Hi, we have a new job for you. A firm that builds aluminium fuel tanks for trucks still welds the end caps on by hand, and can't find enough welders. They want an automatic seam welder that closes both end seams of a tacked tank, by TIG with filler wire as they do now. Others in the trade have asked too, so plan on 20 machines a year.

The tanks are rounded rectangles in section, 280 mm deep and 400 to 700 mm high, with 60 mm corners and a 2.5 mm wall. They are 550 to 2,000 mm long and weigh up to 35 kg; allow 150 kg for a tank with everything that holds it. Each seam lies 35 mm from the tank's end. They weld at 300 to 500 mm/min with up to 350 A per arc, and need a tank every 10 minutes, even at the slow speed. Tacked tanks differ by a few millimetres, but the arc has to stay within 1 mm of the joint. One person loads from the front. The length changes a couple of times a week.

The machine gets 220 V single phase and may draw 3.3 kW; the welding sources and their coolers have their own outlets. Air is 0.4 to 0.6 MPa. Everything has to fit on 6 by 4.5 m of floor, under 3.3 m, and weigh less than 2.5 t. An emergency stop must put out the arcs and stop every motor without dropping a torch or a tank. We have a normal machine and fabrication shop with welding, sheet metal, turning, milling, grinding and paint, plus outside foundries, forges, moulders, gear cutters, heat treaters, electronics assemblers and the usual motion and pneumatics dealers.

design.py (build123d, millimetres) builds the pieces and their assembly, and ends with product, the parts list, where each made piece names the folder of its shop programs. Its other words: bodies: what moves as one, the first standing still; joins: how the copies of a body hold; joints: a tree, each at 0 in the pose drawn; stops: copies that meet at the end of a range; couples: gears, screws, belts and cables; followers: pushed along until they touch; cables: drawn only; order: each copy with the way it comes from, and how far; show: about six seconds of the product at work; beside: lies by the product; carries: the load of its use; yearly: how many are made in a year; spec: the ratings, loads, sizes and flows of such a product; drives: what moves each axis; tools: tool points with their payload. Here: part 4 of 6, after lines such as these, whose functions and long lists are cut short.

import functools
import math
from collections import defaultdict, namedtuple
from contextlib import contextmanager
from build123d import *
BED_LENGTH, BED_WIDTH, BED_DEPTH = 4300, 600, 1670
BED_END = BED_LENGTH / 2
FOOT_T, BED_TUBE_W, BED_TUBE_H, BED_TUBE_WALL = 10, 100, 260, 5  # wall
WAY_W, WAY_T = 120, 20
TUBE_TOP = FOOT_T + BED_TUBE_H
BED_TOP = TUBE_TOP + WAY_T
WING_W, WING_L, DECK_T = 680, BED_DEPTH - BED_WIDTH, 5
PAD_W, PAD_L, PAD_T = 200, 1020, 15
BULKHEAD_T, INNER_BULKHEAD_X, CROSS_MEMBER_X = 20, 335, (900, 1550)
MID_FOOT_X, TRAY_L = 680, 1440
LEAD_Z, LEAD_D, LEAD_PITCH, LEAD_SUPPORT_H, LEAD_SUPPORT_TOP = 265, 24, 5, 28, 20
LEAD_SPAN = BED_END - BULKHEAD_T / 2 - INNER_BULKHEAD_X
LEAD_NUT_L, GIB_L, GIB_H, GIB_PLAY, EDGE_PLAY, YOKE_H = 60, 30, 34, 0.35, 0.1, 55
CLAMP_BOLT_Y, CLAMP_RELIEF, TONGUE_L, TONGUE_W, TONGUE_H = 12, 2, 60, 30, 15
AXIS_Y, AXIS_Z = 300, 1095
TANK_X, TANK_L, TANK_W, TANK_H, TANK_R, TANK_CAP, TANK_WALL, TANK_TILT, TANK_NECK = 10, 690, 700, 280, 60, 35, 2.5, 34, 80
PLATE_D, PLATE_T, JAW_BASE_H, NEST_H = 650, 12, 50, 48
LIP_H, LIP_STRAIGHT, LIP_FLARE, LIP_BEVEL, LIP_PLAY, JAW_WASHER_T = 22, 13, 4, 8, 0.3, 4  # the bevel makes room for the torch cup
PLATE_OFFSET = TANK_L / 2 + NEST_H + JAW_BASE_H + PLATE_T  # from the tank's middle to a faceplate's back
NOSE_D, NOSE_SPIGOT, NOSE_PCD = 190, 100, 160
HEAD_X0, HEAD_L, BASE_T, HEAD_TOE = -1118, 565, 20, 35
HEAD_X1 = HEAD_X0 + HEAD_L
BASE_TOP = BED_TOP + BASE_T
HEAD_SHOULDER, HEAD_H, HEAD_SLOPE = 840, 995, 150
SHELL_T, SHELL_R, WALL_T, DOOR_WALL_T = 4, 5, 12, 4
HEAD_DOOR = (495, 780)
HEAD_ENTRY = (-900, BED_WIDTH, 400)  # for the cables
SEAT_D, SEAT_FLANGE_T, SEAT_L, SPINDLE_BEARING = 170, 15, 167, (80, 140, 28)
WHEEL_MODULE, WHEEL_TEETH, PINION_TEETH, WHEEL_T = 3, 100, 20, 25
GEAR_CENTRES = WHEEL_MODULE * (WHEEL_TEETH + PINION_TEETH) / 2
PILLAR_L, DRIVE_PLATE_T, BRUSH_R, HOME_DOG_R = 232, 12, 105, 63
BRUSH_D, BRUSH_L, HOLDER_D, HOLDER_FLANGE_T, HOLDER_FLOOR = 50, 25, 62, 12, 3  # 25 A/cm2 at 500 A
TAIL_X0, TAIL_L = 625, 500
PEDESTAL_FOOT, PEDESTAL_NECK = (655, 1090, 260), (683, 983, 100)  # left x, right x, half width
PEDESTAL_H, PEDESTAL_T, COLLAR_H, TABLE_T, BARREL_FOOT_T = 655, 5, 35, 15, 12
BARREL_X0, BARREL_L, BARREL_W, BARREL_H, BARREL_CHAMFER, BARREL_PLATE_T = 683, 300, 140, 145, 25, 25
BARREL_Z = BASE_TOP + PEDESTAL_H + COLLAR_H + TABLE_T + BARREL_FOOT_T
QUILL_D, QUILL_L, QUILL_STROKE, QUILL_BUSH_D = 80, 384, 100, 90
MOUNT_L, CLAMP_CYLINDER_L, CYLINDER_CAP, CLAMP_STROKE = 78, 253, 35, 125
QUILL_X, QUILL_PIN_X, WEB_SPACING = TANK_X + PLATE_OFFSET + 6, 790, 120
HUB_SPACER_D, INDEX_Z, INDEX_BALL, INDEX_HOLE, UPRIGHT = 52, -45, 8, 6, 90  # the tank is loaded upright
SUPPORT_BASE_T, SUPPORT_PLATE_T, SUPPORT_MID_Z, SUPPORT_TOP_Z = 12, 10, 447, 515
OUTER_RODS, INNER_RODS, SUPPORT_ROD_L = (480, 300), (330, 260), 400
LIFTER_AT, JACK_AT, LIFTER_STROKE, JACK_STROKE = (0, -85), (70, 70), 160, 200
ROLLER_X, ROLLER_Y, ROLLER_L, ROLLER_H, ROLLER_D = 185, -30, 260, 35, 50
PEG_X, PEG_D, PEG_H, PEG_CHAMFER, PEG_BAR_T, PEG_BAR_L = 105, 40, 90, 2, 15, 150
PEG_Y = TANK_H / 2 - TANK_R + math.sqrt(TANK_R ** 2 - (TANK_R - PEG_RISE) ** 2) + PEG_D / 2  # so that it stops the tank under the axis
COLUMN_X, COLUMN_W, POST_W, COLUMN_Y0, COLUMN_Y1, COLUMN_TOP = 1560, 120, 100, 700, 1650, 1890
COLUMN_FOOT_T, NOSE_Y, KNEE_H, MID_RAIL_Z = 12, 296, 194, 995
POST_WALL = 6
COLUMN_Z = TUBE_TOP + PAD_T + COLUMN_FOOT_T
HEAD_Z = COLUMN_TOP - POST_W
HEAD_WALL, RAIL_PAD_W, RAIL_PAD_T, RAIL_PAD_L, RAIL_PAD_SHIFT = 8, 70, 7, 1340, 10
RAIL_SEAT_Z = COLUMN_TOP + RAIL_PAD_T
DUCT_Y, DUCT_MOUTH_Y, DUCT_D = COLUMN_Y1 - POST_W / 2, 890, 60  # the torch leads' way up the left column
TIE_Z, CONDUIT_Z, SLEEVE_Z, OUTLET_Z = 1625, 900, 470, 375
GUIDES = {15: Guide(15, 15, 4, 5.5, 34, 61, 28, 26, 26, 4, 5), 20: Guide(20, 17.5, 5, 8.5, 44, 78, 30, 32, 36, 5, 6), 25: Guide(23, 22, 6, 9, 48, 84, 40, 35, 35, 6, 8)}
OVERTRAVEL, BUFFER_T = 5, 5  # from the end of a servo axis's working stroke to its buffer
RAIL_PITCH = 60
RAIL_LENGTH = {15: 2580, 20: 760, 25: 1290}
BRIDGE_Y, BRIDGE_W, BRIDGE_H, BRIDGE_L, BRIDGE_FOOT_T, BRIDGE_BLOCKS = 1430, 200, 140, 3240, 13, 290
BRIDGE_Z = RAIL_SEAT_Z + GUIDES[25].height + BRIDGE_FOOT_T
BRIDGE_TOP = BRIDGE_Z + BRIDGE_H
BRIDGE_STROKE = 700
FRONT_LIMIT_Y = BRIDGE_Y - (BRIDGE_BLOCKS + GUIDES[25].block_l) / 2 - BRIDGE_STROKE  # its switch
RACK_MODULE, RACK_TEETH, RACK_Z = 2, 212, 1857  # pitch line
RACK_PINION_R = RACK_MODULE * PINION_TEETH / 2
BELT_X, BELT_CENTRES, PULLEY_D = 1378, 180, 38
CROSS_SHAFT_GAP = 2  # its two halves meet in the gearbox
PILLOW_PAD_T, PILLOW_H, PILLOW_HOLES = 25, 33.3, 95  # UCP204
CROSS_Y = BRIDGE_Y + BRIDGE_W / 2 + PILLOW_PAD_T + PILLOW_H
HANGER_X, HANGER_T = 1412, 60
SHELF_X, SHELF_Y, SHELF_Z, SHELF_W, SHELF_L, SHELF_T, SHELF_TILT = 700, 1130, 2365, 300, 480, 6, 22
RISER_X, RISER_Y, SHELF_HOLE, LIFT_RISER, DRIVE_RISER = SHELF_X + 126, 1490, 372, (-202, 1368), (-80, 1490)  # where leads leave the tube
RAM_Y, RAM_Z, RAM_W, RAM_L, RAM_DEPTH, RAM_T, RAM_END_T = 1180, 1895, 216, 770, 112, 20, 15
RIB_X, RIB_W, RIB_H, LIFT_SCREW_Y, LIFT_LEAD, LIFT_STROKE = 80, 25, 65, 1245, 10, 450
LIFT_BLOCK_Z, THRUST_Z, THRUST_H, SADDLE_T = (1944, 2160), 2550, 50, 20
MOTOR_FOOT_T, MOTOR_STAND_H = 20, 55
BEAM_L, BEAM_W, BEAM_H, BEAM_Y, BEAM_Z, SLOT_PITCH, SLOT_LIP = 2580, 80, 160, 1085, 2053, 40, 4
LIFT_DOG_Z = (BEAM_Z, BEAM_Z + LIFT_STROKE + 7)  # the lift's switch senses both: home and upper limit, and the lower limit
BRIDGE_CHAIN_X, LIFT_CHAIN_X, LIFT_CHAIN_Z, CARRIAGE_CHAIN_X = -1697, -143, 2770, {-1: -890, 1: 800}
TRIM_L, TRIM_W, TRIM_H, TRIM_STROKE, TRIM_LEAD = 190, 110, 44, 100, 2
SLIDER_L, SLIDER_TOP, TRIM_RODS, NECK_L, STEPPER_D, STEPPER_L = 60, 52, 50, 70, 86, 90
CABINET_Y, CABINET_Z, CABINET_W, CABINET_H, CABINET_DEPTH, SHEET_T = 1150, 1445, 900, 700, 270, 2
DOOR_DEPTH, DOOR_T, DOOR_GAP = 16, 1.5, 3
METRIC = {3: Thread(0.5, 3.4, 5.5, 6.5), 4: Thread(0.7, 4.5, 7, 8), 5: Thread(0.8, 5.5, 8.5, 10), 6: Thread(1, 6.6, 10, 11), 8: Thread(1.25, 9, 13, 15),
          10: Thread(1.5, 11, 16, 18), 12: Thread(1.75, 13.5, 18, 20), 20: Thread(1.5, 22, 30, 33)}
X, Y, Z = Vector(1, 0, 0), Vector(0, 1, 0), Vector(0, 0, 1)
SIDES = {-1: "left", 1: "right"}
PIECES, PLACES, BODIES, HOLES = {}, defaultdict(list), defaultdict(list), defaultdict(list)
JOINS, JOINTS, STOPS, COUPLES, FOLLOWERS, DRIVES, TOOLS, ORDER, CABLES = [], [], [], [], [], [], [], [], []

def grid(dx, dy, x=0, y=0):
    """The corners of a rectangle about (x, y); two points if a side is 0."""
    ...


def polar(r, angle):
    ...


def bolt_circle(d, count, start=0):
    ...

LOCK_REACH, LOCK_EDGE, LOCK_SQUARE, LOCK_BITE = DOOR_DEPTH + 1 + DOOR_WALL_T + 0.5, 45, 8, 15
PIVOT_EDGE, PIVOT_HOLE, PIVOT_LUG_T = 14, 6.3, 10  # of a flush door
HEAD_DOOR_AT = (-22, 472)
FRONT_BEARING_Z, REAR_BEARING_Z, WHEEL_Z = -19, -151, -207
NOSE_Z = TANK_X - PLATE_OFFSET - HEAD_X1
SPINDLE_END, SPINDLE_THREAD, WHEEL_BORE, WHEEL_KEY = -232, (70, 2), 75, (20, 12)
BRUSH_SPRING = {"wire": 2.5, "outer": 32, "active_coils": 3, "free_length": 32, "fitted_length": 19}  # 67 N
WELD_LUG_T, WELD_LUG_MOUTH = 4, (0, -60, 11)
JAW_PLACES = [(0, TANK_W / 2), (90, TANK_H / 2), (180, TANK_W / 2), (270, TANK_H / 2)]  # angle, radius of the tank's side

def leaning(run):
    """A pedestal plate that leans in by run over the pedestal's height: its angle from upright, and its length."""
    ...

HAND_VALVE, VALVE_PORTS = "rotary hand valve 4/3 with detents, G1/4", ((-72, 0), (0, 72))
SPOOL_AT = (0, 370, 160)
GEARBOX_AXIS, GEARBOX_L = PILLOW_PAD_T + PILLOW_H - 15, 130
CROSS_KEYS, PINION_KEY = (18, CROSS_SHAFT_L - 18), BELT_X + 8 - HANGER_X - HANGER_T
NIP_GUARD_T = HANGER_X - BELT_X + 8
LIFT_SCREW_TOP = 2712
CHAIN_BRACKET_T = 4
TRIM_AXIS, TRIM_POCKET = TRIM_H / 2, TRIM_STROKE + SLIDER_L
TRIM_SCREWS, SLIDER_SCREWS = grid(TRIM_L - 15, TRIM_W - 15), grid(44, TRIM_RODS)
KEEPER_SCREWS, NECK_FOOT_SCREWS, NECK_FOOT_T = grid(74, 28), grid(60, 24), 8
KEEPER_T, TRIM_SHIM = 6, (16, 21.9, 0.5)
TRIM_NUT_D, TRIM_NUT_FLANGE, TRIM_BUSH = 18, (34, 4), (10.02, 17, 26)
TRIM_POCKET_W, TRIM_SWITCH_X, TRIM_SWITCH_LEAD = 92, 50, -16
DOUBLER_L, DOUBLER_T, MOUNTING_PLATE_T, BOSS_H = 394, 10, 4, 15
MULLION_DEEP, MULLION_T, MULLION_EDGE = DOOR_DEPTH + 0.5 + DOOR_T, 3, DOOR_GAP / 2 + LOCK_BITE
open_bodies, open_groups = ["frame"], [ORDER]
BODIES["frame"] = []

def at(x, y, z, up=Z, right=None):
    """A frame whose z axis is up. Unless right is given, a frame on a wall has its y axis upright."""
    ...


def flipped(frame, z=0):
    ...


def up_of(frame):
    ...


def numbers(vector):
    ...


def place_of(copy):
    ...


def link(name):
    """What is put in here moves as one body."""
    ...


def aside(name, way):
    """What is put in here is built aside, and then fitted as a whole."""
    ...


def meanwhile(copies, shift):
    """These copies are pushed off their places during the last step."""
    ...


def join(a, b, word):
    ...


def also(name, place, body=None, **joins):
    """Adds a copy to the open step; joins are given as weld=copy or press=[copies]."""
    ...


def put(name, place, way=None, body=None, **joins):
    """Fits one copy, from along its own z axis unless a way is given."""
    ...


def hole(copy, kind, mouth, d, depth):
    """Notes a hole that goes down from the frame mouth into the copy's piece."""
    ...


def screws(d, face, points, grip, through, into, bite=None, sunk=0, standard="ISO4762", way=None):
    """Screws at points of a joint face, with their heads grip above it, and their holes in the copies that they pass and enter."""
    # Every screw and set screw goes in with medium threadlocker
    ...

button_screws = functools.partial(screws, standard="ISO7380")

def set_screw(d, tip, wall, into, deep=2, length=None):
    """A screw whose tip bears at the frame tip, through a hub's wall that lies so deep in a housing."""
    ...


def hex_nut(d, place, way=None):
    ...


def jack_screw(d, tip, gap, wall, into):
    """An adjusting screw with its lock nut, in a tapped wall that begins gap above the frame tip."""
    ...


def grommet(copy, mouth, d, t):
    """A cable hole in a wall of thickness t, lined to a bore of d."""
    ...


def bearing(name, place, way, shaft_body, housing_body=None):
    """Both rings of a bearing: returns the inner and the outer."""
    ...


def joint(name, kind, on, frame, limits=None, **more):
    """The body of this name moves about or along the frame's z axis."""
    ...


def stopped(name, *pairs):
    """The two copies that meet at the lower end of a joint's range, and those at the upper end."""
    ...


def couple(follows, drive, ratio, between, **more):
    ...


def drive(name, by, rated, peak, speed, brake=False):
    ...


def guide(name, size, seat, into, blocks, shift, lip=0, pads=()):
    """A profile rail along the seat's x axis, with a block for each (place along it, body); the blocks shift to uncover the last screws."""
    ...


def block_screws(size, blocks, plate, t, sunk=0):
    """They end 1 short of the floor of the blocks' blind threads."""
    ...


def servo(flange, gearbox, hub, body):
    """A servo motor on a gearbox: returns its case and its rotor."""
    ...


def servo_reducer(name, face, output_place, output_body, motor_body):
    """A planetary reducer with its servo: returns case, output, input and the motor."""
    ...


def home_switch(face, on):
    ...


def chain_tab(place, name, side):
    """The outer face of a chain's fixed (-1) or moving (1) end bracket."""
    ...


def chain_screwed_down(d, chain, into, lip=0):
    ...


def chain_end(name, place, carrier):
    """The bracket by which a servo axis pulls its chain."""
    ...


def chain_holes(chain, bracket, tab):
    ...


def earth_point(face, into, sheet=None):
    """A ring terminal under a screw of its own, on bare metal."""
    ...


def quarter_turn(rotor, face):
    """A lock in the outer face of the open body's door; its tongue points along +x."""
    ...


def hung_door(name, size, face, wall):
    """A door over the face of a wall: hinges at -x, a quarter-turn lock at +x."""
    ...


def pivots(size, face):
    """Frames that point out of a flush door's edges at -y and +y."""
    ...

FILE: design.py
def flush_door(name, size, face, lugs, way_in, after, rotor=None, earth_y=None):
    """A door in the opening of a wall: hidden pivots at -x, a lock or a lip at +x. way_in is a place inside, and the way out from it."""
    leaf, plane = name.lower(), Plane(face)
    with link(leaf), aside(leaf, [-20 * plane.x_dir, 150 * plane.z_dir] if rotor else plane.z_dir):
        panel = put(name, flipped(face))
        if not rotor:
            put("Leaf lip", flipped(face * Pos(size[0] / 2 + 4, 0), DOOR_T - MULLION_DEEP), weld=panel)
        if earth_y:
            stud = put("Plate boss", flipped(face * Pos(70 - size[0] / 2, earth_y), -DOOR_T), weld=panel)
            earth_point(place_of(stud) * Pos(0, 0, BOSS_H), stud)
        if rotor:
            quarter_turn(rotor, face * Pos(size[0] / 2 - LOCK_EDGE, 0))
    if rotor:  # the tongue slips behind its strike, and the door swings in
        open_groups[-1][-1]["turn"] = {"at": numbers((face * Pos(size[0] / 2 - 8, 0, -DOOR_DEPTH - 3)).position), "axis": numbers(plane.y_dir), "angle": 3}
    for pivot, lug in zip(pivots(size, face), lugs):
        hole(panel, "clear", pivot, PIVOT_HOLE, DOOR_T)
        pin = pivot * Pos(0, 0, PIVOT_LUG_T + 0.3 - 16)
        moves = [-25 * up_of(pivot), -45 * plane.z_dir]
        rest = way_in[0] - pin.position - moves[0] - moves[1]
        put("Pivot pin", pin, [*moves, rest.Z * Z, rest - rest.Z * Z, way_in[1]], press=lug)
    opens = math.floor(20 * math.degrees(math.atan2(PIVOT_EDGE + DOOR_GAP, DOOR_DEPTH / 2))) / 10  # until its face meets the opening's edge
    joint(leaf, "hinge", "frame", pivots(size, face)[0], (0, opens), after=after, holds_by="hand")


BRIDGE_CHAIN_AT = at(BRIDGE_CHAIN_X, BRIDGE_Y + 190, BRIDGE_TOP - 146.5, -X)
LIFT_CHAIN_AT = at(LIFT_CHAIN_X, RAM_Y + 95, LIFT_CHAIN_Z, -X, -Z)


def lay_bed():
    mid_z, rows = FOOT_T + BED_TUBE_H / 2, (BED_TUBE_W / 2, BED_WIDTH - BED_TUBE_W / 2)
    wing_x = BED_END - WING_W
    with aside("bed", Z):  # MAG fillet welds; the ways are bright flats welded in a jig, not planed afterwards
        front = put("Bed beam", at(-BED_END, rows[0], mid_z, X))
        bulkheads = {(s, x): put("Bulkhead", at(s * x - BULKHEAD_T / 2, AXIS_Y, FOOT_T, X), Z, weld=front) for s in SIDES for x in (INNER_BULKHEAD_X, BED_END - BULKHEAD_T / 2)}
        members = [put("Cross member", at(s * x, BED_TUBE_W, 80, Y), Z, weld=front) for s in SIDES for x in CROSS_MEMBER_X]
        rear = put("Bed beam", at(-BED_END, rows[1], mid_z, X), Y, weld=[*bulkheads.values(), *members])
        ways = [put("Front way", at(-BED_END, WAY_W / 2, TUBE_TOP + WAY_T / 2, X), Z, weld=front),
                put("Rear way", at(-BED_END, BED_WIDTH - WAY_W / 2, TUBE_TOP + WAY_T / 2, X), Z, weld=rear)]
        pads, decks = {}, {}
        for s in SIDES:
            put("Cable tray", at(s * TRAY_L / 2, BED_WIDTH, BED_TOP - 50), Y, weld=rear)
            wings = [put("Wing beam", at(s * x, BED_WIDTH, mid_z, Y), weld=rear) for x in (wing_x + BED_TUBE_W / 2, BED_END - BED_TUBE_W / 2)]
            tie = put("Wing tie", at(s * (wing_x + BED_TUBE_W), BED_DEPTH - BED_TUBE_W / 2, mid_z, s * X), Y, weld=wings)
            for wing in wings:
                put("Beam plug", place_of(wing) * Pos(0, 0, WING_L - DECK_T), weld=wing)
            for beam, y in zip((front, rear), rows):
                put("Beam plug", at(s * (BED_END - DECK_T), y, mid_z, s * X), weld=beam)
                put("Middle foot", at(s * MID_FOOT_X, y, 0), -Z, weld=beam)
            put("Middle foot", at(s * (wing_x + 70), BED_DEPTH - 60, 0), -Z, weld=wings[0])
            put("Anchor foot", at(s * (BED_END - 65), 0, 0), -Z, weld=front)
            put("Anchor foot", at(s * (BED_END - 65), BED_DEPTH - 20, 0, Z, -X), -Z, weld=wings[1])
            pads[s] = put("Column pad", at(s * (wing_x + PAD_W / 2), BED_DEPTH - PAD_L / 2, TUBE_TOP, Z, s * X), weld=[wings[0], tie])
            decks[s] = put("Deck", at(s * wing_x, BED_WIDTH, TUBE_TOP + DECK_T * (s < 0), s * Z, s * X), Z, weld=[wings[1], tie, pads[s]])
    return ways, bulkheads, pads, decks


def lay_lead_screw(s, stock, toes, bulkheads):
    """The handwheel and lead screw that shift a stock, with its clamps and gibs; toes are the x of the clamps and of the gibs."""
    wheel, axis = f"{stock} handwheel", at(s * INNER_BULKHEAD_X, AXIS_Y, LEAD_Z, s * X)
    walls = [copy for (side, _), copy in bulkheads.items() if side == s]
    with aside(f"{stock} screw", Z):
        screw, nut = put("Lead screw", axis, body=wheel), also("Lead nut", at(toes[0], AXIS_Y, LEAD_Z, X), stock)
        supports = [put("Lead support", axis * Pos(0, 0, z), way) for z, way in ((0, -s * X), (LEAD_SPAN, s * X))]
        with link(stock):
            yoke = put("Nut yoke", at(toes[0], AXIS_Y, BED_TOP - YOKE_H, Z, Y), -Z)
            screws(8, flipped(place_of(yoke), 12), grid(42, 0), 12, [yoke], nut)
    for support, wall in zip(supports, walls):
        screws(6, place_of(support) * at(0, -LEAD_SUPPORT_H, 0, Y, X), grid(54, 0), 40, [support], wall, sunk=8)
    cover_z = LEAD_Z + LEAD_SUPPORT_TOP
    cover = put("Screw cover", at(s * (INNER_BULKHEAD_X + LEAD_SPAN / 2), AXIS_Y, cover_z + SHEET_T, -Z), Z)
    for support in supports:
        button_screws(4, at(place_of(support).position.X, AXIS_Y, cover_z), grid(0, 30), SHEET_T, [cover], support)
    with link(wheel):
        hand = put("Handwheel", axis * Pos(0, 0, LEAD_SPAN + 20))
        set_screw(6, place_of(hand) * at(0, 6.5, 12, Y), 11.5, hand)
    with link(stock):
        clamps, gibs = ([put(name, at(x, AXIS_Y - k * (AXIS_Y - WAY_W), BED_TOP - GIB_H, Z, k * X), [k * 25 * Y, 300 * Z]) for k in (1, -1)] for name, x in zip(("Way clamp", "Gib"), toes))
    inward = abs(toes[0]) - LEAD_NUT_L / 2 - INNER_BULKHEAD_X - BULKHEAD_T / 2
    outward = BED_END - BULKHEAD_T - GIB_L / 2 - abs(toes[1])
    other = "tailstock" if s < 0 else "headstock"
    joint(stock, "slide", "frame", at(sum(toes) / 2, AXIS_Y, BED_TOP, s * X), (-inward, outward), after={other: 300})  # the tank lies between them
    stopped(stock, (nut, supports[0]), (gibs[-1], walls[1]))
    joint(wheel, "hinge", "frame", axis, after={"quill": QUILL_STROKE})  # set with the tank unclamped
    couple(stock, wheel, -LEAD_PITCH / 360, (nut, screw), unit=True)
    return yoke, clamps, gibs


def guide_tongues(base, clamps, s):
    """They guide a stock's inner end between the ways, behind its clamps."""
    for clamp in clamps:
        seat = flipped(Pos(s * TONGUE_L, 0, 0) * place_of(clamp) * Pos(0, EDGE_PLAY + TONGUE_W / 2), GIB_H)
        tongue = put("Guide tongue", seat * at(-TONGUE_L / 2, 0, TONGUE_H / 2, X), -Z)
        screws(8, seat, grid(36, 0), TONGUE_H, [tongue], base)


def bolt_stock(base, yoke, clamps, gibs, way_to_gibs=None):
    """The clamps sit at the inner end, which the quill's thrust would lift; each grips with 15 kN."""
    screws(10, place_of(yoke) * Pos(0, 0, YOKE_H), grid(120, 0), BASE_T, [base], yoke)
    for gib in gibs:
        screws(10, place_of(gib) * Pos(0, 0, GIB_H), [(0, 12), (0, 33)], BASE_T, [base], gib, way=way_to_gibs)
    for clamp in clamps:
        screws(12, place_of(clamp) * Pos(0, 0, GIB_H - CLAMP_RELIEF), [(0, CLAMP_BOLT_Y)], BASE_T + CLAMP_RELIEF, [base], clamp, 25, standard="ISO4017")


def lay_faceplate(back, nose):
    """A faceplate on a spindle nose, with its four jaws: returns the nests."""
    face, nests = back * Pos(0, 0, PLATE_T), []
    with aside(f"{open_bodies[-1]} disc", 150 * up_of(back)):
        plate = put("Faceplate", back)
        rim_blocks = {angle: put("Rim block", face * Rot(0, 0, angle) * Pos(PLATE_D / 2 - 15, 0), weld=plate) for angle, reach in JAW_PLACES if reach < PLATE_D / 2}
    screws(12, back, bolt_circle(NOSE_PCD, 6), PLATE_T, [plate], nose)
    for angle, reach in JAW_PLACES:
        ray = face * Rot(0, 0, angle) * Pos(reach - 15, 0)
        out = 1 if angle in rim_blocks else -1  # the side to which the base's tail points
        base = put("Jaw base", ray * at(-30 * out, 0, JAW_BASE_H / 2, out * X), up_of(face))
        points = [(32 * out, 0), (58 * out, 0)]
        for x, y in points:
            put("Jaw washer", flipped(ray) * Pos(x, y, PLATE_T), -20 * up_of(face))
        screws(10, flipped(ray), points, PLATE_T + JAW_WASHER_T, [], base, 16)
        nests.append(put("Jaw nest", ray * at(15, 0, JAW_BASE_H, -Y), up_of(face)))
        screws(6, ray * Pos(0, 0, JAW_BASE_H), grid(0, 28), NEST_H - 8, nests[-1:], base, sunk=8)
        if angle in rim_blocks:
            jack_screw(10, ray * at(70, 0, JAW_BASE_H / 2, X), PLATE_D / 2 - reach - 80, 20, rim_blocks[angle])
    return nests


def lay_spindle_drive(axis, pillars):
    """Drive plate with reducer, servo, pinion, brushes and home switch: returns the pinion."""
    face = axis * Pos(0, 0, -WALL_T - PILLAR_L)
    centre = face * Pos(0, -GEAR_CENTRES)
    meshed = axis * Pos(0, -GEAR_CENTRES) * Rot(0, 0, 180 / PINION_TEETH - TANK_TILT * WHEEL_TEETH / PINION_TEETH)
    with aside("spindle drive", -X):
        plate = put("Drive plate", face * Pos(0, 0, -DRIVE_PLATE_T))
        bar = put("Jack bar", centre * at(-70, -90, 10, X), X, weld=plate)
        slide = put("Reducer plate", centre)
        screws(8, centre, grid(168, 100), DRIVE_PLATE_T, [slide], plate)
        for x in (-50, 50):
            jack_screw(6, centre * at(x, -70, 7, -Y), 10, 20, bar)
        case, output, hub, motor = servo_reducer("Spindle reducer", flipped(centre), flipped(meshed, -WALL_T - PILLAR_L), "spindle pinion", "spindle motor")
        screws(8, centre, bolt_circle(100, 4, 45), DRIVE_PLATE_T, [slide], case)
        with link("spindle pinion"):
            pinion = put("Spindle pinion", meshed * Pos(0, 0, WHEEL_Z - 2))
            set_screw(6, place_of(pinion) * at(0, 12.5, -9, Y), 11.5, pinion)
        home_switch(face * Pos(0, -HOME_DOG_R), plate)
        for x, y in grid(2 * BRUSH_R, 0):
            seat = face * Pos(x, y, -DRIVE_PLATE_T)
            holder = put("Brush holder", seat, -X)
            screws(5, flipped(seat), grid(HOLDER_D + 14, 0), HOLDER_FLANGE_T, [holder], plate)
            floor = seat * Pos(0, 0, -HOLDER_FLOOR)
            put("Brush stud", floor)
            lug = put("Weld lug", seat * at(0, 0, -HOLDER_FLANGE_T, -Z, -X))
            hex_nut(12, place_of(lug) * Pos(0, 0, WELD_LUG_T))
            put("Brush spring", floor)
            put("Brush", floor * Pos(0, 0, BRUSH_SPRING["fitted_length"]))
    for pillar in pillars:
        screws(12, flipped(place_of(pillar)), [(0, 0)], DRIVE_PLATE_T, [plate], pillar)
    joint("spindle pinion", "hinge", "headstock", centre)
    joint("spindle motor", "hinge", "headstock", centre * Pos(0, 0, -200))
    couple("spindle motor", "spindle pinion", 120, (hub, output), unit=True)
    drive("spindle", motor, 500, 1000, 30, True)
    return pinion


def lay_headstock(yoke, clamps, gibs):
    axis = at(HEAD_X1, AXIS_Y, AXIS_Z, X)
    spun, middle = axis * Rot(0, 0, TANK_TILT), HEAD_X0 + HEAD_L / 2
    through_door = [-200 * X, -300 * Z, -800 * X]
    with link("headstock"):
        with aside("headstock", Z):
            base = put("Headstock base", at(HEAD_X0, AXIS_Y, BED_TOP))
            wall = put("Spindle wall", at(HEAD_X1 - WALL_T, AXIS_Y, BASE_TOP, X), Z, weld=base)
            pillars = [put("Drive pillar", axis * Pos(x, y, -WALL_T - PILLAR_L), -X, weld=wall) for x, y in grid(350, 300, y=-125)]
            door_wall = put("Door wall", at(HEAD_X0 + DOOR_WALL_T, AXIS_Y, BASE_TOP, -X), Z, weld=base)
            back = put("Rear shell", at(middle, BED_WIDTH, BASE_TOP, -Y, Z), Y, weld=[base, wall, door_wall])
            front = put("Front shell", at(middle, 0, BASE_TOP, Y, Z), -Y, weld=[base, wall, door_wall, back])
            for side, y, way in ((front, SHELL_T, -Y), (back, BED_WIDTH - SHELL_T, Y)):  # hold the shells for welding
                button_screws(5, at(HEAD_X1 - WALL_T / 2, y, BASE_TOP, way), [(0, z) for z in (30, 420, 810)], SHELL_T, [side], wall, 8)
            guide_tongues(base, clamps, -1)
            with aside("bearing seat", X):
                seat = put("Bearing seat", axis)
                rings = [bearing("Spindle bearing", axis * Pos(0, 0, z), way, "spindle") for z, way in ((FRONT_BEARING_Z, X), (REAR_BEARING_Z, -X))]
                put("Rear seal", axis * Pos(0, 0, 2 - SEAT_L), -X, press=seat)
                with aside("gland", X):
                    gland = put("Gland", axis * Pos(0, 0, SEAT_FLANGE_T))
                    put("Front seal", axis * Pos(0, 0, SEAT_FLANGE_T - 2), -X, press=gland)
                screws(8, place_of(gland), bolt_circle(157, 6, 30), 14, [gland], seat)
            screws(10, axis, bolt_circle(197, 6), SEAT_FLANGE_T, [seat], wall)
            with link("spindle"):
                spindle = put("Spindle", spun, 300 * X, press=[inner for inner, _ in rings])
                put("Spindle spacer", spun * Pos(0, 0, WHEEL_Z + WHEEL_T), -X)
                put("Wheel key", spun * Pos(WHEEL_BORE / 2 - 7.5, 0, WHEEL_Z), -X, press=spindle)
                with aside("spindle wheel", through_door):
                    wheel = put("Spindle wheel", spun * Pos(0, 0, WHEEL_Z))
                    copper = put("Conducting plate", flipped(spun, WHEEL_Z))
                    button_screws(6, place_of(copper), bolt_circle(2 * HOME_DOG_R, 4, 45), 8, [copper], wheel)
                    screws(8, place_of(copper), [(0, HOME_DOG_R)], 8, [copper], wheel)  # its tall head is the home switch's dog
                put("Spindle locknut", flipped(spun, WHEEL_Z))
                adapter = put("Spindle adapter", spun * Pos(0, 0, NOSE_Z))
                screws(12, place_of(adapter) * Pos(0, 0, -22), bolt_circle(68, 8), 32, [adapter], spindle, 18)
                lay_faceplate(place_of(adapter), adapter)
            for _, outer in rings:
                join(outer, seat, "press")
            joint("spindle", "hinge", "headstock", axis)
            pinion = lay_spindle_drive(axis, pillars)
            couple("spindle pinion", "spindle", -WHEEL_TEETH / PINION_TEETH, (pinion, wheel))

            slope = at(HEAD_X0, 0, BASE_TOP + HEAD_SHOULDER, (0, HEAD_SHOULDER - HEAD_H, HEAD_SLOPE), X)
            box = put("Joystick box", slope * Pos(112, 112))
            for x in (-34, 34):
                also("Joystick", place_of(box) * Pos(x, 0, 62))
            screws(4, place_of(box), grid(118, 58), 35, [box], front, sunk=27)
            station = put("Button station", slope * Pos(312, 112))
            for s in SIDES:
                also("Station handle", place_of(station) * at(s * 72.5, -10, 35, Z, s * X))
                also("Station selector", place_of(station) * Pos(s * 26, 86, 60))
            screws(4, place_of(station), grid(126, 130, y=-2), 35, [station], front, sunk=25)
            for unit in (box, station):
                hole(front, "clear", place_of(unit) * Pos(0, 0, 1), 32, SHELL_T + 2)  # for its lead
        bolt_stock(base, yoke, clamps, gibs, [200 * Z, -300 * X])
        hung_door("Headstock door", HEAD_DOOR, place_of(door_wall) * at(*HEAD_DOOR_AT, DOOR_WALL_T, Z, -X), door_wall)
        grommet(back, at(*HEAD_ENTRY, Y), 70, SHELL_T)
    TOOLS.append({"on": spindle, "at": [TANK_X, AXIS_Y, AXIS_Z], "payload_kg": 150})


def lay_pedestal():
    """The tailstock's welded body: returns base, front plate and table."""
    (x0, x1, foot), (x2, x3, neck), t = PEDESTAL_FOOT, PEDESTAL_NECK, PEDESTAL_T
    lean = lambda run: polar(1, math.degrees(leaning(run)[0]))
    base = put("Tailstock base", at(TAIL_X0, AXIS_Y, BED_TOP))
    c, s = lean(x2 - x0)
    ends = [put("Pedestal face", at(x0 + t * c, AXIS_Y, BASE_TOP, (-c, 0, s), -Y), Z, weld=base)]
    c, s = lean(x1 - x3)
    ends.append(put("Pedestal back", at(x1 - t * c, AXIS_Y, BASE_TOP, (c, 0, s), Y), Z, weld=base))
    c, s = lean(foot - neck)
    sides = [put("Pedestal side", at(x0, AXIS_Y - foot + t * c, BASE_TOP, (0, -c, s), X), -Y, weld=[base, *ends]),
             put("Pedestal side", at(x0, AXIS_Y + foot, BASE_TOP + t * s, (0, -c, -s), X), Y, weld=[base, *ends])]
    collar = put("Pedestal collar", at((x2 + x3) / 2, AXIS_Y, BASE_TOP + PEDESTAL_H), weld=[*sides, *ends])
    return base, sides[0], put("Pedestal table", place_of(collar) * Pos(0, 0, COLLAR_H), weld=collar)


def lay_tailstock(yoke, clamps, gibs, deck):
    """Returns a jaw that presses on the tank."""
    on_axis = lambda x: at(x, AXIS_Y, AXIS_Z, X)
    nose = flipped(on_axis(TANK_X + PLATE_OFFSET) * Rot(0, 0, TANK_TILT))
    rear = BARREL_X0 + BARREL_L
    sole = at(BARREL_X0 + BARREL_L / 2, AXIS_Y, BARREL_Z - BARREL_FOOT_T)
    with link("tailstock"):
        with aside("tailstock", Z):
            base, front, table = lay_pedestal()
            guide_tongues(base, clamps, 1)
            with aside("barrel", Z):
                foot = put("Barrel foot", sole)
                webs = [put("Barrel web", on_axis(BARREL_X0 + x), Z, weld=foot) for x in (0, WEB_SPACING)]
                put("Barrel hood", flipped(sole, BARREL_FOOT_T + BARREL_H), Z, weld=[foot, *webs])
                for web, way in zip(webs, (-X, X)):
                    put("Quill bush", place_of(web), way, press=web)
                with aside("quill", X):
                    caps = put("Clamp cylinder caps", on_axis(rear + MOUNT_L))
                    also("Clamp cylinder barrel", on_axis(rear + MOUNT_L + CYLINDER_CAP))
                    piston = also("Clamp piston", place_of(caps), "quill")
                    mount = put("Cylinder mount", on_axis(rear), -X)
                    end = put("Barrel end", on_axis(rear - BARREL_PLATE_T), -X)
                    screws(10, flipped(place_of(caps)), grid(72, 72), MOUNT_L + BARREL_PLATE_T, [end, mount], caps)  # ISO 15552, bore 80
                    put("Floating joint", on_axis(QUILL_X + QUILL_L), -X, "quill")
                    quill = put("Quill", at(QUILL_X, AXIS_Y, AXIS_Z, X, -Z), -X, "quill")
                    hole(quill, "tap", on_axis(QUILL_X + QUILL_L), 20, 27)
                screws(8, at(rear - BARREL_PLATE_T / 2, AXIS_Y, BARREL_Z, -Z), [(0, -54), (0, 0), (0, 54)], 3.5, [foot], end, sunk=BARREL_FOOT_T - 3.5)
                screws(10, flipped(sole), [(QUILL_PIN_X - sole.position.X, 0)], 0, [], foot, 45, standard="ISO4017")  # its tip runs in the quill's keyway
            screws(10, sole, [(x, y) for x in (-120, 0, 120) for y in (-84, 84)], BARREL_FOOT_T, [foot], table)
            with link("tail faceplate"), aside("tail hub", -X):
                hub = put("Tail hub", nose)
                spacer = put("Hub spacer", nose * Pos(0, 0, -65) * Rot(0, 0, TANK_TILT - UPRIGHT), body="quill")
                for z, way in ((-25, -X), (-85, X)):
                    for ring, seat in zip(bearing("Hub bearing", nose * Pos(0, 0, z), way, "quill"), (quill, hub)):
                        join(ring, seat, "press")
            with link("quill"):
                washer = put("Hub washer", nose * Pos(0, 0, -5))
                screws(12, nose * Pos(0, 0, -6), [(0, 0)], 7, [washer], quill)
            with link("tail faceplate"):
                for s, side in SIDES.items():  # the balls drop into the spacer's holes when the jaws stand for an upright tank
                    track = nose * at(s * HUB_SPACER_D / 2, 0, INDEX_Z, s * X)
                    put("Index plunger", track, 40 * up_of(track))
                    ball = also("Index ball", track, f"{side} index ball")
                    hole(hub, "tap", track * Pos(0, 0, 29), 12, 21)
                    hole(spacer, "clear", place_of(spacer) * at(s * HUB_SPACER_D / 2, 0, 20, s * X), INDEX_HOLE, 7)
                    joint(f"{side} index ball", "slide", "tail faceplate", track * Pos(0, 0, INDEX_BALL / 2), (-2, 0.5))
                    FOLLOWERS.append({"joint": f"{side} index ball", "between": [ball, spacer], "toward": -1})
                nests = lay_faceplate(nose, hub)
            valve = put("Hand valve", place_of(front) * Pos(185, 520, PEDESTAL_T))
            lever = also("Valve lever", place_of(valve) * Pos(0, 0, 62) * Rot(0, 0, -25), "valve lever")
            joint("valve lever", "hinge", "tailstock", place_of(lever), (0, 90), holds_by=[valve, lever])  # from clamp, past shut, to release
            screws(4, place_of(valve), [(-24, 24), (24, 24), (24, -24)], 36, [valve], front, 4)
            for x, y in ((0, 0), *VALVE_PORTS):
                hole(front, "clear", place_of(valve) * Pos(x, y), 12, PEDESTAL_T)
        bolt_stock(base, yoke, clamps, gibs)
    chain = put("Tail chain", at(1750, BED_WIDTH + 28, TUBE_TOP + DECK_T + 67.5, Y), Z)
    chain_screwed_down(4, chain, deck)
    with link("tailstock"):
        tab = chain_tab(place_of(chain), "Tail chain", 1)
        bracket = put("Tail chain bracket", at(tab.position.X, BED_WIDTH, tab.position.Z + CHAIN_BRACKET_T, -Z, -X), Z)
        button_screws(5, at(tab.position.X, BED_WIDTH, BED_TOP + 11, Y), grid(22, 0), CHAIN_BRACKET_T, [bracket], base, 8)  # their low heads pass the chain's fixed run
        chain_holes(chain, bracket, tab)
    joint("quill", "slide", "tailstock", on_axis(BARREL_X0 + 80), (0, QUILL_STROKE))  # with no tank it goes 25 further, to the front cap
    stopped("quill", None, (piston, caps))
    drive("quill", (caps, piston), 2500, 3000, 50)  # the hand valve works it, not the controller
    joint("tail faceplate", "hinge", "quill", on_axis(QUILL_X + 40), after={"quill": QUILL_STROKE}, holds_by="load")  # the clamped tank carries it round
    return nests[0]


def lay_tank(tail_jaw):
    """Loaded from the front while the quill is drawn back."""
    centre = at(TANK_X, AXIS_Y, AXIS_Z, X) * Rot(0, 0, TANK_TILT)
    with link("spindle"):  # only the jaws and the quill's thrust hold it to the spindle
        put("Tank shell", centre, [25 * X, -1200 * Y])
        caps = [also("Tank cap", end * Pos(0, 0, TANK_L / 2 - TANK_CAP)) for end in (flipped(centre), centre)]
        also("Tank neck", centre * at(-TANK_W / 2, 0, TANK_NECK, -X))
    meanwhile([copy for body in ("quill", "tail faceplate", "left index ball", "right index ball") for copy in BODIES[body]], QUILL_STROKE * X)
    stopped("quill", (tail_jaw, caps[1]))


def rods_under(plate, pattern):
    """Four guide rods that hang in holders under a plate."""
    for x, y in grid(*pattern):
        seat = flipped(place_of(plate) * Pos(x, y))
        holder = put("Rod holder", seat)
        screws(5, seat, grid(55, 0), 8, [holder], plate)
        put("Support rod", seat)
        set_screw(6, seat * at(0, math.copysign(12.5, -y), 28, math.copysign(1, -y) * Y), 8.5, holder)


def bushings_in(plate, t, pattern):
    for x, y in grid(*pattern):
        bushing = put("Ball bushing", place_of(plate) * Pos(x, y, t))
        screws(5, place_of(bushing), bolt_circle(51, 4, 45), 8, [bushing], plate)


def lay_support(ways):
    level = lambda z: at(TANK_X, AXIS_Y, z)
    base = put("Support base", level(BED_TOP))
    for way_copy, y in zip(ways, (-250, 250)):
        screws(10, level(BED_TOP), grid(520, 0, y=y), SUPPORT_BASE_T, [base], way_copy)
    bushings_in(base, SUPPORT_BASE_T, OUTER_RODS)
    seat = level(BED_TOP + SUPPORT_BASE_T) * Pos(*JACK_AT)
    jack, spindle = put("Jack body", seat), also("Jack spindle", seat, "support height")
    screws(6, seat, grid(60, 90), 10, [jack], base)
    with link("support height"):
        with aside("support middle", [420 * Z, -900 * Y]):
            middle = put("Support middle", level(SUPPORT_MID_Z))
            rods_under(middle, OUTER_RODS)
            bushings_in(middle, SUPPORT_PLATE_T, INNER_RODS)
            seat = level(SUPPORT_MID_Z) * Pos(*LIFTER_AT)
            lifter, piston = put("Lifter body", seat, -Z), also("Lifter piston", seat, "support lift")
            screws(6, seat, grid(60, 60), SUPPORT_PLATE_T, [middle], lifter)
        screws(10, level(SUPPORT_MID_Z), [JACK_AT], SUPPORT_PLATE_T, [middle], spindle)
    with link("support lift"):
        with aside("support top", Z):
            top, face = put("Support top", level(SUPPORT_TOP_Z)), level(SUPPORT_TOP_Z + SUPPORT_PLATE_T)
            cheeks = {s: [put("Roller cheek", face * at(s * ROLLER_X, ROLLER_Y + k * ROLLER_L / 2, 0, k * Y), Z, weld=top) for k in (-1, 1)] for s in SIDES}
            for s in SIDES:
                for k in (-1, 1):
                    put("Roller skirt", face * at(s * ROLLER_X + k * (ROLLER_D / 2 + 1), ROLLER_Y, 0, k * X), Z, weld=[top, *cheeks[s]])
            rods_under(top, INNER_RODS)
            for s, side in SIDES.items():
                axis = face * at(s * ROLLER_X, ROLLER_Y - ROLLER_L / 2, ROLLER_H, Y)
                axle = put("Roller axle", axis, Z)
                also("Roller", axis * Pos(0, 0, 3), f"{side} roller")
                joint(f"{side} roller", "hinge", "support lift", axis * Pos(0, 0, ROLLER_L / 2))
                for cheek in cheeks[s]:
                    button_screws(8, place_of(cheek), [(0, ROLLER_H)], SUPPORT_PLATE_T, [cheek], axle)
                foot = face * Pos(s * PEG_X, round(PEG_Y, 1))
                bar = put("Peg bar", foot * at(0, PEG_D / 2, PEG_BAR_T / 2, -Y), Z)
                screws(8, foot, [(0, -50), (0, -110)], PEG_BAR_T, [bar], top)
                peg = put("Stop peg", foot * Pos(0, 0, PEG_BAR_T))
                screws(12, flipped(place_of(peg)), [(0, 0)], SUPPORT_PLATE_T + PEG_BAR_T, [top, bar], peg, 25)
        screws(10, level(SUPPORT_TOP_Z), [LIFTER_AT], SUPPORT_PLATE_T, [top], piston)
    joint("support height", "slide", "frame", level(BED_TOP), (0, JACK_STROKE))
    stopped("support height", (spindle, jack), (spindle, jack))
    drive("support height", (jack, spindle), 2500, 3000, 10, True)  # its brake is the self-locking worm
    joint("support lift", "slide", "support height", level(SUPPORT_MID_Z), (0, LIFTER_STROKE))
    stopped("support lift", (piston, lifter), (piston, lifter))
    drive("support lift", (lifter, piston), 1500, 1850, 50)

def lay_column(s, bed_pad):
    """A welded column with its rail and rack: returns what later pieces are fixed to."""
    x, bay_y = s * COLUMN_X, COLUMN_Y0 + POST_W
    knee, half = Vector(0, KNEE_H, COLUMN_Y0 - NOSE_Y).normalized(), RAIL_LENGTH[25] / 2
    rail_y = BRIDGE_Y + BRIDGE_BLOCKS / 2 + GUIDES[25].block_l / 2 + OVERTRAVEL - half
    with aside(f"{SIDES[s]} column", Z):
        foot = put("Column foot", place_of(bed_pad) * Pos(0, 0, PAD_T))
        posts = [put(name, at(x, y, COLUMN_Z), weld=foot) for name, y in (("Cabinet post" if s < 0 else "Column post", COLUMN_Y0 + POST_W / 2), ("Duct post" if s < 0 else "Rear post", DUCT_Y))]
        rails = [put("Column rail", at(x, bay_y, z + POST_W / 2, Y), Z, weld=posts) for z in (COLUMN_Z, MID_RAIL_Z)]
        head = put(f"{SIDES[s].title()} column head", at(x, NOSE_Y, HEAD_Z + POST_W / 2, Y), Z, weld=posts)
        rail_pad = put("Rail pad", at(x - s * RAIL_PAD_SHIFT, rail_y, COLUMN_TOP, Z, s * Y), weld=head)
        put("Lower panel", at(x - SHEET_T / 2, bay_y, COLUMN_Z + POST_W, X), weld=posts + rails)
        put("Upper panel", at(x - SHEET_T / 2, bay_y, MID_RAIL_Z + POST_W, X), weld=[*posts, rails[1]])
        cheeks = [put("Knee cheek", at(x + dx, COLUMN_Y0, HEAD_Z, X), -Y, weld=[posts[0], head]) for dx in (5 - COLUMN_W / 2, COLUMN_W / 2 - 10)]
        put("Knee soffit", at(x, COLUMN_Y0, HEAD_Z - KNEE_H - 6, knee, -X), -Y, weld=cheeks)
        plugs = [put("Head plug", at(x, y, HEAD_Z + POST_W / 2, way), weld=head) for y, way in ((NOSE_Y + 10, -Y), (COLUMN_Y1 - 10, Y))]
        box_plate = put("Box plate", at(x - COLUMN_W / 2, COLUMN_Y1 - POST_W - 355, COLUMN_Z + POST_W, X), -X, weld=rails) if s < 0 else None
    screws(12, place_of(foot), [(76, y) for y in (-390, -130, 130, 390)] + grid(0, 600, -84), COLUMN_FOOT_T, [foot], bed_pad, 12)
    for plug in plugs:
        cap = put("Nose cap", place_of(plug) * Pos(0, 0, 10))
        screws(6, place_of(cap), grid(84, 64), 5, [cap], plug)

    riders = [(BRIDGE_Y + k * BRIDGE_BLOCKS / 2 - rail_y, "bridge") for k in (-1, 1)]
    blocks = guide("Bridge", 25, at(x, rail_y, RAIL_SEAT_Z, Z, Y), head, riders, -120, RAIL_PAD_T, [rail_pad])
    for k in (-1, 1):
        y = rail_y + k * (half + BUFFER_T)
        stop = put("Rail stop", at(x - 25, y + 10 * k, RAIL_SEAT_Z + 15, X), Z)
        screws(6, at(x, y + 10 * k, COLUMN_TOP), grid(30, 0), 30 + RAIL_PAD_T, [stop, rail_pad], head)
        buffer = put("Buffer pad", at(x, y, RAIL_SEAT_Z + 17, -k * Y), Z, glue=stop)
    rack_y = CROSS_Y - 98 * math.pi * RACK_MODULE
    rack = put("Rack", at(x - s * (COLUMN_W / 2 + 10), rack_y, RACK_Z, X), -s * X)
    screws(6, at(x - s * COLUMN_W / 2, rack_y, RACK_Z + 13, -s * X), [(y, 0) for y in range(-625, 626, 250)], 20, [rack], head)  # set parallel to the rail in their clearance
    if s < 0:
        home_switch(at(x + 36, rail_y + half - 10, RAIL_SEAT_Z, Z, Y), rail_pad)  # senses the rear block from just before home to the buffer
        home_switch(at(x + 36, FRONT_LIMIT_Y, RAIL_SEAT_Z, Z, Y), rail_pad)  # front limit: senses the front block just past the stroke
        grommet(posts[1], at(x + COLUMN_W / 2, DUCT_Y, OUTLET_Z, X), DUCT_D, POST_WALL)
        hole(head, "clear", at(x, DUCT_Y, HEAD_Z, -Z), DUCT_D + 14, HEAD_WALL)
        grommet(head, at(x - COLUMN_W / 2, DUCT_MOUTH_Y, HEAD_Z + POST_W / 2, -X), DUCT_D, HEAD_WALL)
    return {"posts": posts, "box plate": box_plate, "blocks": blocks, "buffer": buffer, "rack": rack}


def lay_tie(columns):
    with aside("tie", Y):
        tube = put("Tie", at(-COLUMN_X - COLUMN_W / 2, COLUMN_Y1 + 35, TIE_Z, X))
        plates = {s: put("Tie plate", at(s * COLUMN_X, COLUMN_Y1, TIE_Z, Y), -Y, weld=tube) for s in SIDES}
    for s, plate in plates.items():
        screws(6, place_of(plate), grid(70, 116), 10, [plate], columns[s]["posts"][1], POST_WALL)


def lay_bridge_drive(columns, feet, gearbox_pad, pillow_pads):
    """One servo turns a cross shaft; a belt at each end drives a pinion under that column's rack."""
    pinion_z = RACK_Z - RACK_PINION_R
    on_shaft = lambda x, s=1: at(x, CROSS_Y, pinion_z + BELT_CENTRES, s * X, Y)
    seat = place_of(gearbox_pad) * Pos(0, 0, 15)
    pulleys, pillows = {}, {}
    with aside("cross shaft", Y):
        case = put("Bridge gearbox case", seat)
        output, hub = also("Bridge gearbox output", on_shaft(0), "cross shaft"), also("Bridge gearbox input", seat * Pos(0, 0, GEARBOX_L), "bridge motor")
        for s, side in SIDES.items():
            with link("cross shaft"), aside(f"{side} half shaft", 100 * s * X):
                shaft = put("Cross shaft", on_shaft(s * CROSS_SHAFT_GAP / 2, s))
                put("Shaft key", place_of(shaft) * Pos(0, 0, CROSS_KEYS[0]), Y)
            pillows[s] = put("Pillow block", place_of(pillow_pads[s]) * at(0, PILLOW_PAD_T / 2, 62, Y), s * X)
            with link("cross shaft"):
                ring = also("Pillow ring", on_shaft(place_of(pillows[s]).position.X, -s))
                set_screw(5, place_of(ring) * at(0, 10, 13.5, Y), 5, ring)
                set_screw(6, on_shaft(s * 51) * at(0, 10, 0, Y), 7.5, output)
                put("Shaft key", place_of(shaft) * Pos(0, 0, CROSS_KEYS[1]), Y)
                pulleys[s] = put("Pulley", on_shaft(s * BELT_X, s))
                set_screw(6, place_of(pulleys[s]) * at(0, 10, 16, Y), 8, pulleys[s])
    screws(8, seat, grid(60, 106), 10, [case], gearbox_pad)
    for s, pillow in pillows.items():
        for x, y in grid(0, PILLOW_HOLES):
            put("Pillow washer", place_of(pillow) * Pos(x, y, 14))
        screws(10, place_of(pillow), grid(0, PILLOW_HOLES), 16, [], pillow_pads[s])
    motor = servo(seat * Pos(0, 0, GEARBOX_L), case, hub, "bridge motor")
    joint("cross shaft", "hinge", "bridge", on_shaft(0))
    joint("bridge motor", "hinge", "bridge", seat * Pos(0, 0, GEARBOX_L + 50))
    for s, side in SIDES.items():
        body, axis = f"{side} pinion", at(s * HANGER_X, CROSS_Y, pinion_z, s * X)
        with aside(f"{side} hanger", -s * X):
            hanger = put("Pinion hanger", axis)
            put("Bearing sleeve", axis * Pos(0, 0, 12))
            set_screw(6, axis * at(0, -20.95, HANGER_T / 2, -Y), 24.05, hanger)
            rings = [bearing("Pinion bearing", axis * Pos(0, 0, z), way, body) for z, way in ((0, -s * X), (HANGER_T - 12, s * X))]
            with link(body):
                pinion = put("Rack pinion", axis * at(0, 0, HANGER_T, Z, Y), press=[inner for inner, _ in rings])
                put("Pulley spacer", flipped(axis))
                put("Shaft key", place_of(pinion) * Pos(0, 0, PINION_KEY), Z)
                pulley = put("Pulley", axis * at(0, 0, BELT_X - HANGER_X, Z, Y), -s * X)
                set_screw(6, place_of(pulley) * at(0, 10, 16, Y), 8, pulley)
        for _, outer in rings:
            join(outer, hanger, "press")
        screws(8, at(s * (HANGER_X + HANGER_T / 2), CROSS_Y, BRIDGE_Z - BRIDGE_FOOT_T), grid(30, 50), BRIDGE_FOOT_T, [feet[s]], hanger, 14)
        guard = put("Nip guard", axis * Pos(0, BELT_CENTRES / 2, -NIP_GUARD_T), Y)
        screws(5, flipped(place_of(guard), NIP_GUARD_T), [(0, 15), (0, 50)], NIP_GUARD_T, [guard], hanger, 8)
        belt = put("Belt", axis * Pos(0, BELT_CENTRES / 2, BELT_X - HANGER_X), "threaded")
        joint(body, "hinge", "bridge", at(s * (HANGER_X + HANGER_T / 2), CROSS_Y, pinion_z, X))
        if s > 0:
            couple(body, "bridge", 180 / (math.pi * RACK_PINION_R), (pinion, columns[s]["rack"]))
            couple("cross shaft", body, None, (pulleys[s], pulley), belt=belt)
        else:
            couple(body, "cross shaft", None, (pulley, pulleys[s]), belt=belt)
    couple("bridge motor", "cross shaft", 10, (hub, output), unit=True)
    drive("bridge", motor, 1000, 1400, 167, True)  # the drive limits the peak to what the belts bear


def lay_bridge(columns):
    """The bridge with its feeders and drive: returns the pieces that carry the lift and its chain."""
    back, shaft_z = BRIDGE_Y + BRIDGE_W / 2, RACK_Z - RACK_PINION_R + BELT_CENTRES
    feet, pillow_pads, shelves = {}, {}, {}
    with link("bridge"):
        with aside("bridge", Z):
            tube = put("Bridge tube", at(-BRIDGE_L / 2, BRIDGE_Y, BRIDGE_Z + BRIDGE_H / 2, X))
            for s in SIDES:
                feet[s] = put("Bridge foot", at(s * (COLUMN_X - 30), BRIDGE_Y, BRIDGE_Z - BRIDGE_FOOT_T * (s > 0), s * Z, s * X), -Z, weld=tube)
                put("Bridge end", at(s * BRIDGE_L / 2, BRIDGE_Y, BRIDGE_Z, s * X), weld=[tube, feet[s]])
                put("Bridge gusset", at(s * 1425 - 5, BRIDGE_Y - BRIDGE_W / 2, BRIDGE_Z, X), -Y, weld=[tube, feet[s]])
                pillow_pads[s] = put("Pillow pad", at(s * (BELT_X - 58), back + PILLOW_PAD_T / 2, shaft_z - 62), Y, weld=tube)
                post = put("Shelf post", at(s * SHELF_X, BRIDGE_Y, BRIDGE_TOP), weld=tube)
                shelves[s] = put("Shelf", at(s * SHELF_X, SHELF_Y, SHELF_Z) * Rot(-SHELF_TILT, 0, 0), weld=post)
            saddle_pad = put("Saddle pad", at(0, BRIDGE_Y - BRIDGE_W / 2, BRIDGE_Z + BRIDGE_H / 2, -Y), weld=tube)
            gearbox_pad = put("Gearbox pad", at(0, back, shaft_z, Y), weld=tube)
            chain_post = put("Chain post", at(LIFT_CHAIN_X, RAM_Y + 190, BRIDGE_TOP, Y), Z, weld=tube)
            chain_arm = put("Chain arm", at(BRIDGE_CHAIN_X + 43, BRIDGE_Y + 50, BRIDGE_TOP), weld=tube)
        chain_end("Bridge chain", BRIDGE_CHAIN_AT, chain_arm)
        for x, y in ((-RISER_X - 5, RISER_Y), (RISER_X + 5, RISER_Y), LIFT_RISER, DRIVE_RISER):
            grommet(tube, at(x, y, BRIDGE_TOP), 46, 5)
        for s in SIDES:
            block_screws(25, columns[s]["blocks"], feet[s], BRIDGE_FOOT_T)
            deck = place_of(shelves[s]) * Pos(0, 0, SHELF_T)
            grommet(shelves[s], deck * Pos(s * (RISER_X - SHELF_X), SHELF_HOLE), 30, SHELF_T)
            feeder = put("Feeder", deck)
            spool = also("Wire spool", deck * at(*SPOOL_AT, X), f"{SIDES[s]} spool")
            joint(f"{SIDES[s]} spool", "hinge", "bridge", place_of(spool), holds_by=[feeder, spool])
            button_screws(6, flipped(deck), grid(150, 130, y=-115), SHELF_T, [shelves[s]], feeder)
        joint("bridge", "slide", "frame", at(0, BRIDGE_Y, RAIL_SEAT_Z, Y), (-BRIDGE_STROKE, OVERTRAVEL))  # home is 0
        stopped("bridge", None, (columns[1]["blocks"][1], columns[1]["buffer"]))
        lay_bridge_drive(columns, feet, gearbox_pad, pillow_pads)
    return saddle_pad, chain_post


def lay_lift(saddle_pad):
    """The ram carries its own screw and motor, and climbs on a nut that the saddle holds: returns the ram's plate."""
    on_screw = lambda z: at(0, LIFT_SCREW_Y, z)
    plate_back, rib_back, top = RAM_Y + RAM_T, RAM_Y + RAM_T + RIB_H, RAM_Z + RAM_L
    saddle_y, nut_z, thrust_top = rib_back + GUIDES[20].height, THRUST_Z - LIFT_STROKE - OVERTRAVEL - BUFFER_T - 50, THRUST_Z + THRUST_H
    stand_z = top + RAM_END_T + MOTOR_FOOT_T
    ribs, blocks = {}, []
    with link("lift"), aside("lift", -Y):
        plate = put("Ram plate", at(0, plate_back, RAM_Z, -Y))
        for s in SIDES:
            ribs[s] = put("Ram rib", at(s * RIB_X, plate_back + RIB_H / 2, RAM_Z), Y)
            screws(6, place_of(plate), [(s * RIB_X, z) for z in range(55, RAM_L, RAIL_PITCH)], RAM_T - 7, [plate], ribs[s], 10, 7)
            blocks += guide("Lift", 20, at(s * RIB_X, rib_back, RAM_Z + RAM_L / 2, Y, Z), ribs[s], [(z - RAM_Z - RAM_L / 2, "bridge") for z in LIFT_BLOCK_Z], 110)
        with aside("lift screw", Y):
            screw, nut = put("Lift screw", on_screw(thrust_top), body="lift screw"), also("Lift nut", on_screw(nut_z), "bridge")
            with link("bridge"):
                bracket = put("Nut bracket", on_screw(nut_z), 700 * Z)
                screws(6, flipped(on_screw(nut_z)), bolt_circle(47, 4, 45) + bolt_circle(47, 2), 10, [nut], bracket, 10)  # DIN 69051
                ring = put("Buffer ring", on_screw(nut_z + 50), 700 * Z, glue=nut)
            thrust = put("Thrust block", on_screw(THRUST_Z), 180 * Z)
            join(bearing("Thrust bearing", on_screw(thrust_top - 22), 150 * Z, "lift screw")[1], thrust, "press")
            cap = put("Thrust cap", on_screw(thrust_top))
            screws(5, on_screw(thrust_top), grid(40, 40), 5, [cap], thrust, 10)
            put("Lift locknut", on_screw(thrust_top), body="lift screw")
        screws(6, at(0, plate_back, THRUST_Z + THRUST_H / 2, -Y), grid(70, 26), RAM_T - 7, [plate], thrust, 10, 7)
        bottom, lid = put("Ram bottom", on_screw(RAM_Z - RAM_END_T), -Z), put("Ram top", on_screw(top))
        for s in SIDES:
            buffer = put("Buffer pad", at(s * RIB_X, rib_back + 14, RAM_Z), Y, glue=bottom)
            for end, z, way in ((bottom, RAM_Z, -Z), (lid, top, Z)):
                screws(6, at(s * RIB_X, plate_back + RIB_H / 2 - 4, z, way), grid(0, 28), RAM_END_T, [end], ribs[s], 10)
        join(bearing("Foot bearing", on_screw(RAM_Z - RAM_END_T - 12), -Z, "lift screw")[0], screw, "press")
        flange = put("Foot flange", on_screw(RAM_Z - RAM_END_T), -Z)
        screws(6, flipped(place_of(flange)), bolt_circle(66, 4, 45), 12, [flange], bottom, 10)
        coupling = put("Lift coupling", on_screw(LIFT_SCREW_TOP - 22), body="lift screw")
        with link("lift screw"):
            set_screw(5, place_of(coupling) * at(-5.5, 0, 10, -X), 14.5, coupling, deep=6, length=12)
        with aside("lift drive", Z):
            face = on_screw(stand_z + MOTOR_STAND_H)
            case, output, hub, motor = servo_reducer("Lift reducer", face, face, "lift screw", "lift motor")
            stand, foot = put("Motor stand", on_screw(stand_z), -Z), put("Motor foot", on_screw(stand_z - MOTOR_FOOT_T), -Z)
            screws(5, flipped(face), bolt_circle(70, 4, 45), MOTOR_STAND_H + MOTOR_FOOT_T - 6, [foot, stand], case, sunk=6)
        screws(6, place_of(foot), grid(106, 72), MOTOR_FOOT_T, [foot], lid, 10)
        with link("lift screw"):
            set_screw(5, place_of(coupling) * at(-7.5, 0, 40, -X), 12.5, coupling, deep=30)
        with link("bridge"):
            saddle = put("Saddle", at(0, saddle_y, RAM_Z + 155, Y))
            block_screws(20, blocks, saddle, SADDLE_T, 9)
            screws(8, at(0, saddle_y, nut_z + 20, Y), grid(56, 0), SADDLE_T - 9, [saddle], bracket, 14, 9)
        for s in SIDES:
            with aside(f"{SIDES[s]} ram cover", s * X):
                cover = put("Ram cover", at(s * RAM_W / 2 - SHEET_T * (s < 0), RAM_Y, RAM_Z, X))
                if s > 0:
                    for z in LIFT_DOG_Z:
                        put("Home dog", at(RAM_W / 2 + SHEET_T, saddle_y - 12, z, X), weld=cover)
            button_screws(4, at(s * RAM_W / 2, RAM_Y + RAM_T / 2, RAM_Z, s * X), [(0, z) for z in (85, 385, 685)], SHEET_T, [cover], plate, 8)
            for end, z in ((bottom, RAM_Z - RAM_END_T / 2), (lid, top + RAM_END_T / 2)):
                button_screws(4, at(s * RAM_W / 2, RAM_Y + 95, z, s * X), [(0, 0)], SHEET_T, [cover], end, 8)
    with link("bridge"):
        screws(10, place_of(saddle_pad) * Pos(0, 0, 15), grid(262, 170), SADDLE_T, [saddle], saddle_pad)
        home_switch(at(RAM_W / 2 + 22, saddle_y, BEAM_Z, -Y, Z), saddle)
    joint("lift", "slide", "bridge", on_screw(BEAM_Z), (-LIFT_STROKE - OVERTRAVEL, OVERTRAVEL))  # home is 0
    stopped("lift", (thrust, ring), (buffer, blocks[2]))
    joint("lift screw", "hinge", "lift", on_screw(thrust_top - 11))
    joint("lift motor", "hinge", "lift", face * Pos(0, 0, 100))
    couple("lift screw", "lift", 360 / LIFT_LEAD, (screw, nut), unit=True)
    couple("lift motor", "lift screw", 3, (hub, output), unit=True)
    drive("lift", motor, 3500, 7000, 167, True)
    return plate


def lay_trim(name, base, mount, offset):
    """A motorised trim slide on the frame base, with its slider offset from the middle: returns the slider."""
    carrier, turning = open_bodies[-1], f"{name} screw"
    on_axis = lambda x, y=0: base * at(x, y, TRIM_AXIS, X)
    along, end, wall, side_wall = up_of(on_axis(0)), TRIM_L / 2, (TRIM_L - TRIM_POCKET) / 2, (TRIM_W - TRIM_POCKET_W) / 2
    with aside(name, up_of(base)):
        housing = put("Trim housing", base)
        switch = put("Trim switch", base * at(TRIM_SWITCH_X, TRIM_POCKET_W / 2, TRIM_AXIS, -Y), up_of(base))
        button_screws(3, flipped(place_of(switch)), grid(20, 0, 2), side_wall, [housing], switch, 3)
        hole(housing, "clear", flipped(place_of(switch)) * Pos(TRIM_SWITCH_LEAD, 0, side_wall), 4, side_wall)
        with link(name), aside(f"{name} slider", up_of(base)):
            slider = put("Trim slider", base * Pos(offset, 0))
            for x, y in grid(SLIDER_L - TRIM_BUSH[2], TRIM_RODS):
                put("Trim bush", on_axis(offset + x - TRIM_BUSH[2] / 2, y), math.copysign(1, x) * along, press=slider)
        for _, y in grid(0, TRIM_RODS):
            put("Trim rod", on_axis(-end, y), 200 * along)
            set_screw(4, base * Pos(wall / 2 - end, y, TRIM_AXIS + 5), TRIM_AXIS - 5, housing)
        screw, nut = put("Trim screw", on_axis(0), 200 * along, turning), also("Trim nut", on_axis(offset + SLIDER_L / 2), name)
        with link(name):
            screws(4, place_of(nut), bolt_circle(26, 4, 45), TRIM_NUT_FLANGE[1], [nut], slider, 8)
        rings = [(*bearing("Trim bearing", on_axis(TRIM_SHIM[2] - end), -along, turning), housing)]
        with aside(f"{name} neck", along):
            neck, flange = put("Motor neck", on_axis(end)), on_axis(end + NECK_L)
            rings.append((*bearing("Trim bearing", on_axis(end + NECK_FOOT_T), -along, turning), neck))
            foot = put("Neck foot", flipped(on_axis(end + NECK_FOOT_T)))
            screws(4, place_of(foot), bolt_circle(33, 4, 45), NECK_FOOT_T - 4.5, [foot], neck, 8, 4.5)
        screws(4, on_axis(end), NECK_FOOT_SCREWS, NECK_FOOT_T, [foot], housing, 7, way=(NECK_L + 20) * along)
        for x, y in NECK_FOOT_SCREWS:
            hole(neck, "clear", flange * Pos(x, y), METRIC[4].bore, 8)  # for the driver
        put("Trim shim", on_axis(-end), -along)  # its thickness is chosen to take up the two bearings' end play
        keeper = put("Trim keeper", flipped(on_axis(-end)))
        screws(4, place_of(keeper), KEEPER_SCREWS, KEEPER_T, [keeper], housing, 9)
        with aside(f"{name} stepper", along):
            shield, case, _ = put("Stepper flange", flange), also("Stepper case", flange), also("Stepper cap", flange)
            rotor = also("Stepper rotor", flange, turning)
            with link(turning):
                coupling = put("Trim coupling", on_axis(end + 25), -along)
                set_screw(4, place_of(coupling) * at(4.5, 0, 25, X), 8, coupling)
        for s in SIDES:
            points = [p for p in bolt_circle(70, 4, 45) if s * p[0] > 0]
            screws(4, flipped(flange), points, 8, [neck], shield, 6, way=[-22 * along, 80 * s * Plane(flange).x_dir])
        with link(turning):
            set_screw(4, place_of(coupling) * at(3.5, 0, 5, X), 9, coupling, deep=16, length=6)
        cover = put("Trim cover", base * Pos(0, 0, TRIM_H))
    for inner, outer, seat in rings:
        join(inner, screw, "press")
        join(outer, seat, "press")
    screws(5, base, TRIM_SCREWS, TRIM_H + SHEET_T, [cover, housing], mount)
    joint(name, "slide", carrier, on_axis(offset), (-TRIM_STROKE / 2 - offset, TRIM_STROKE / 2 - offset))
    stopped(name, (slider, housing), (slider, housing))
    joint(turning, "hinge", carrier, on_axis(end + NECK_FOOT_T + 3))
    couple(turning, name, -360 / TRIM_LEAD, (screw, nut), unit=True)
    drive(name, (case, rotor), 600, 1200, 25, True)  # its brake is the screw's lead angle of 3.3 degrees
    return slider
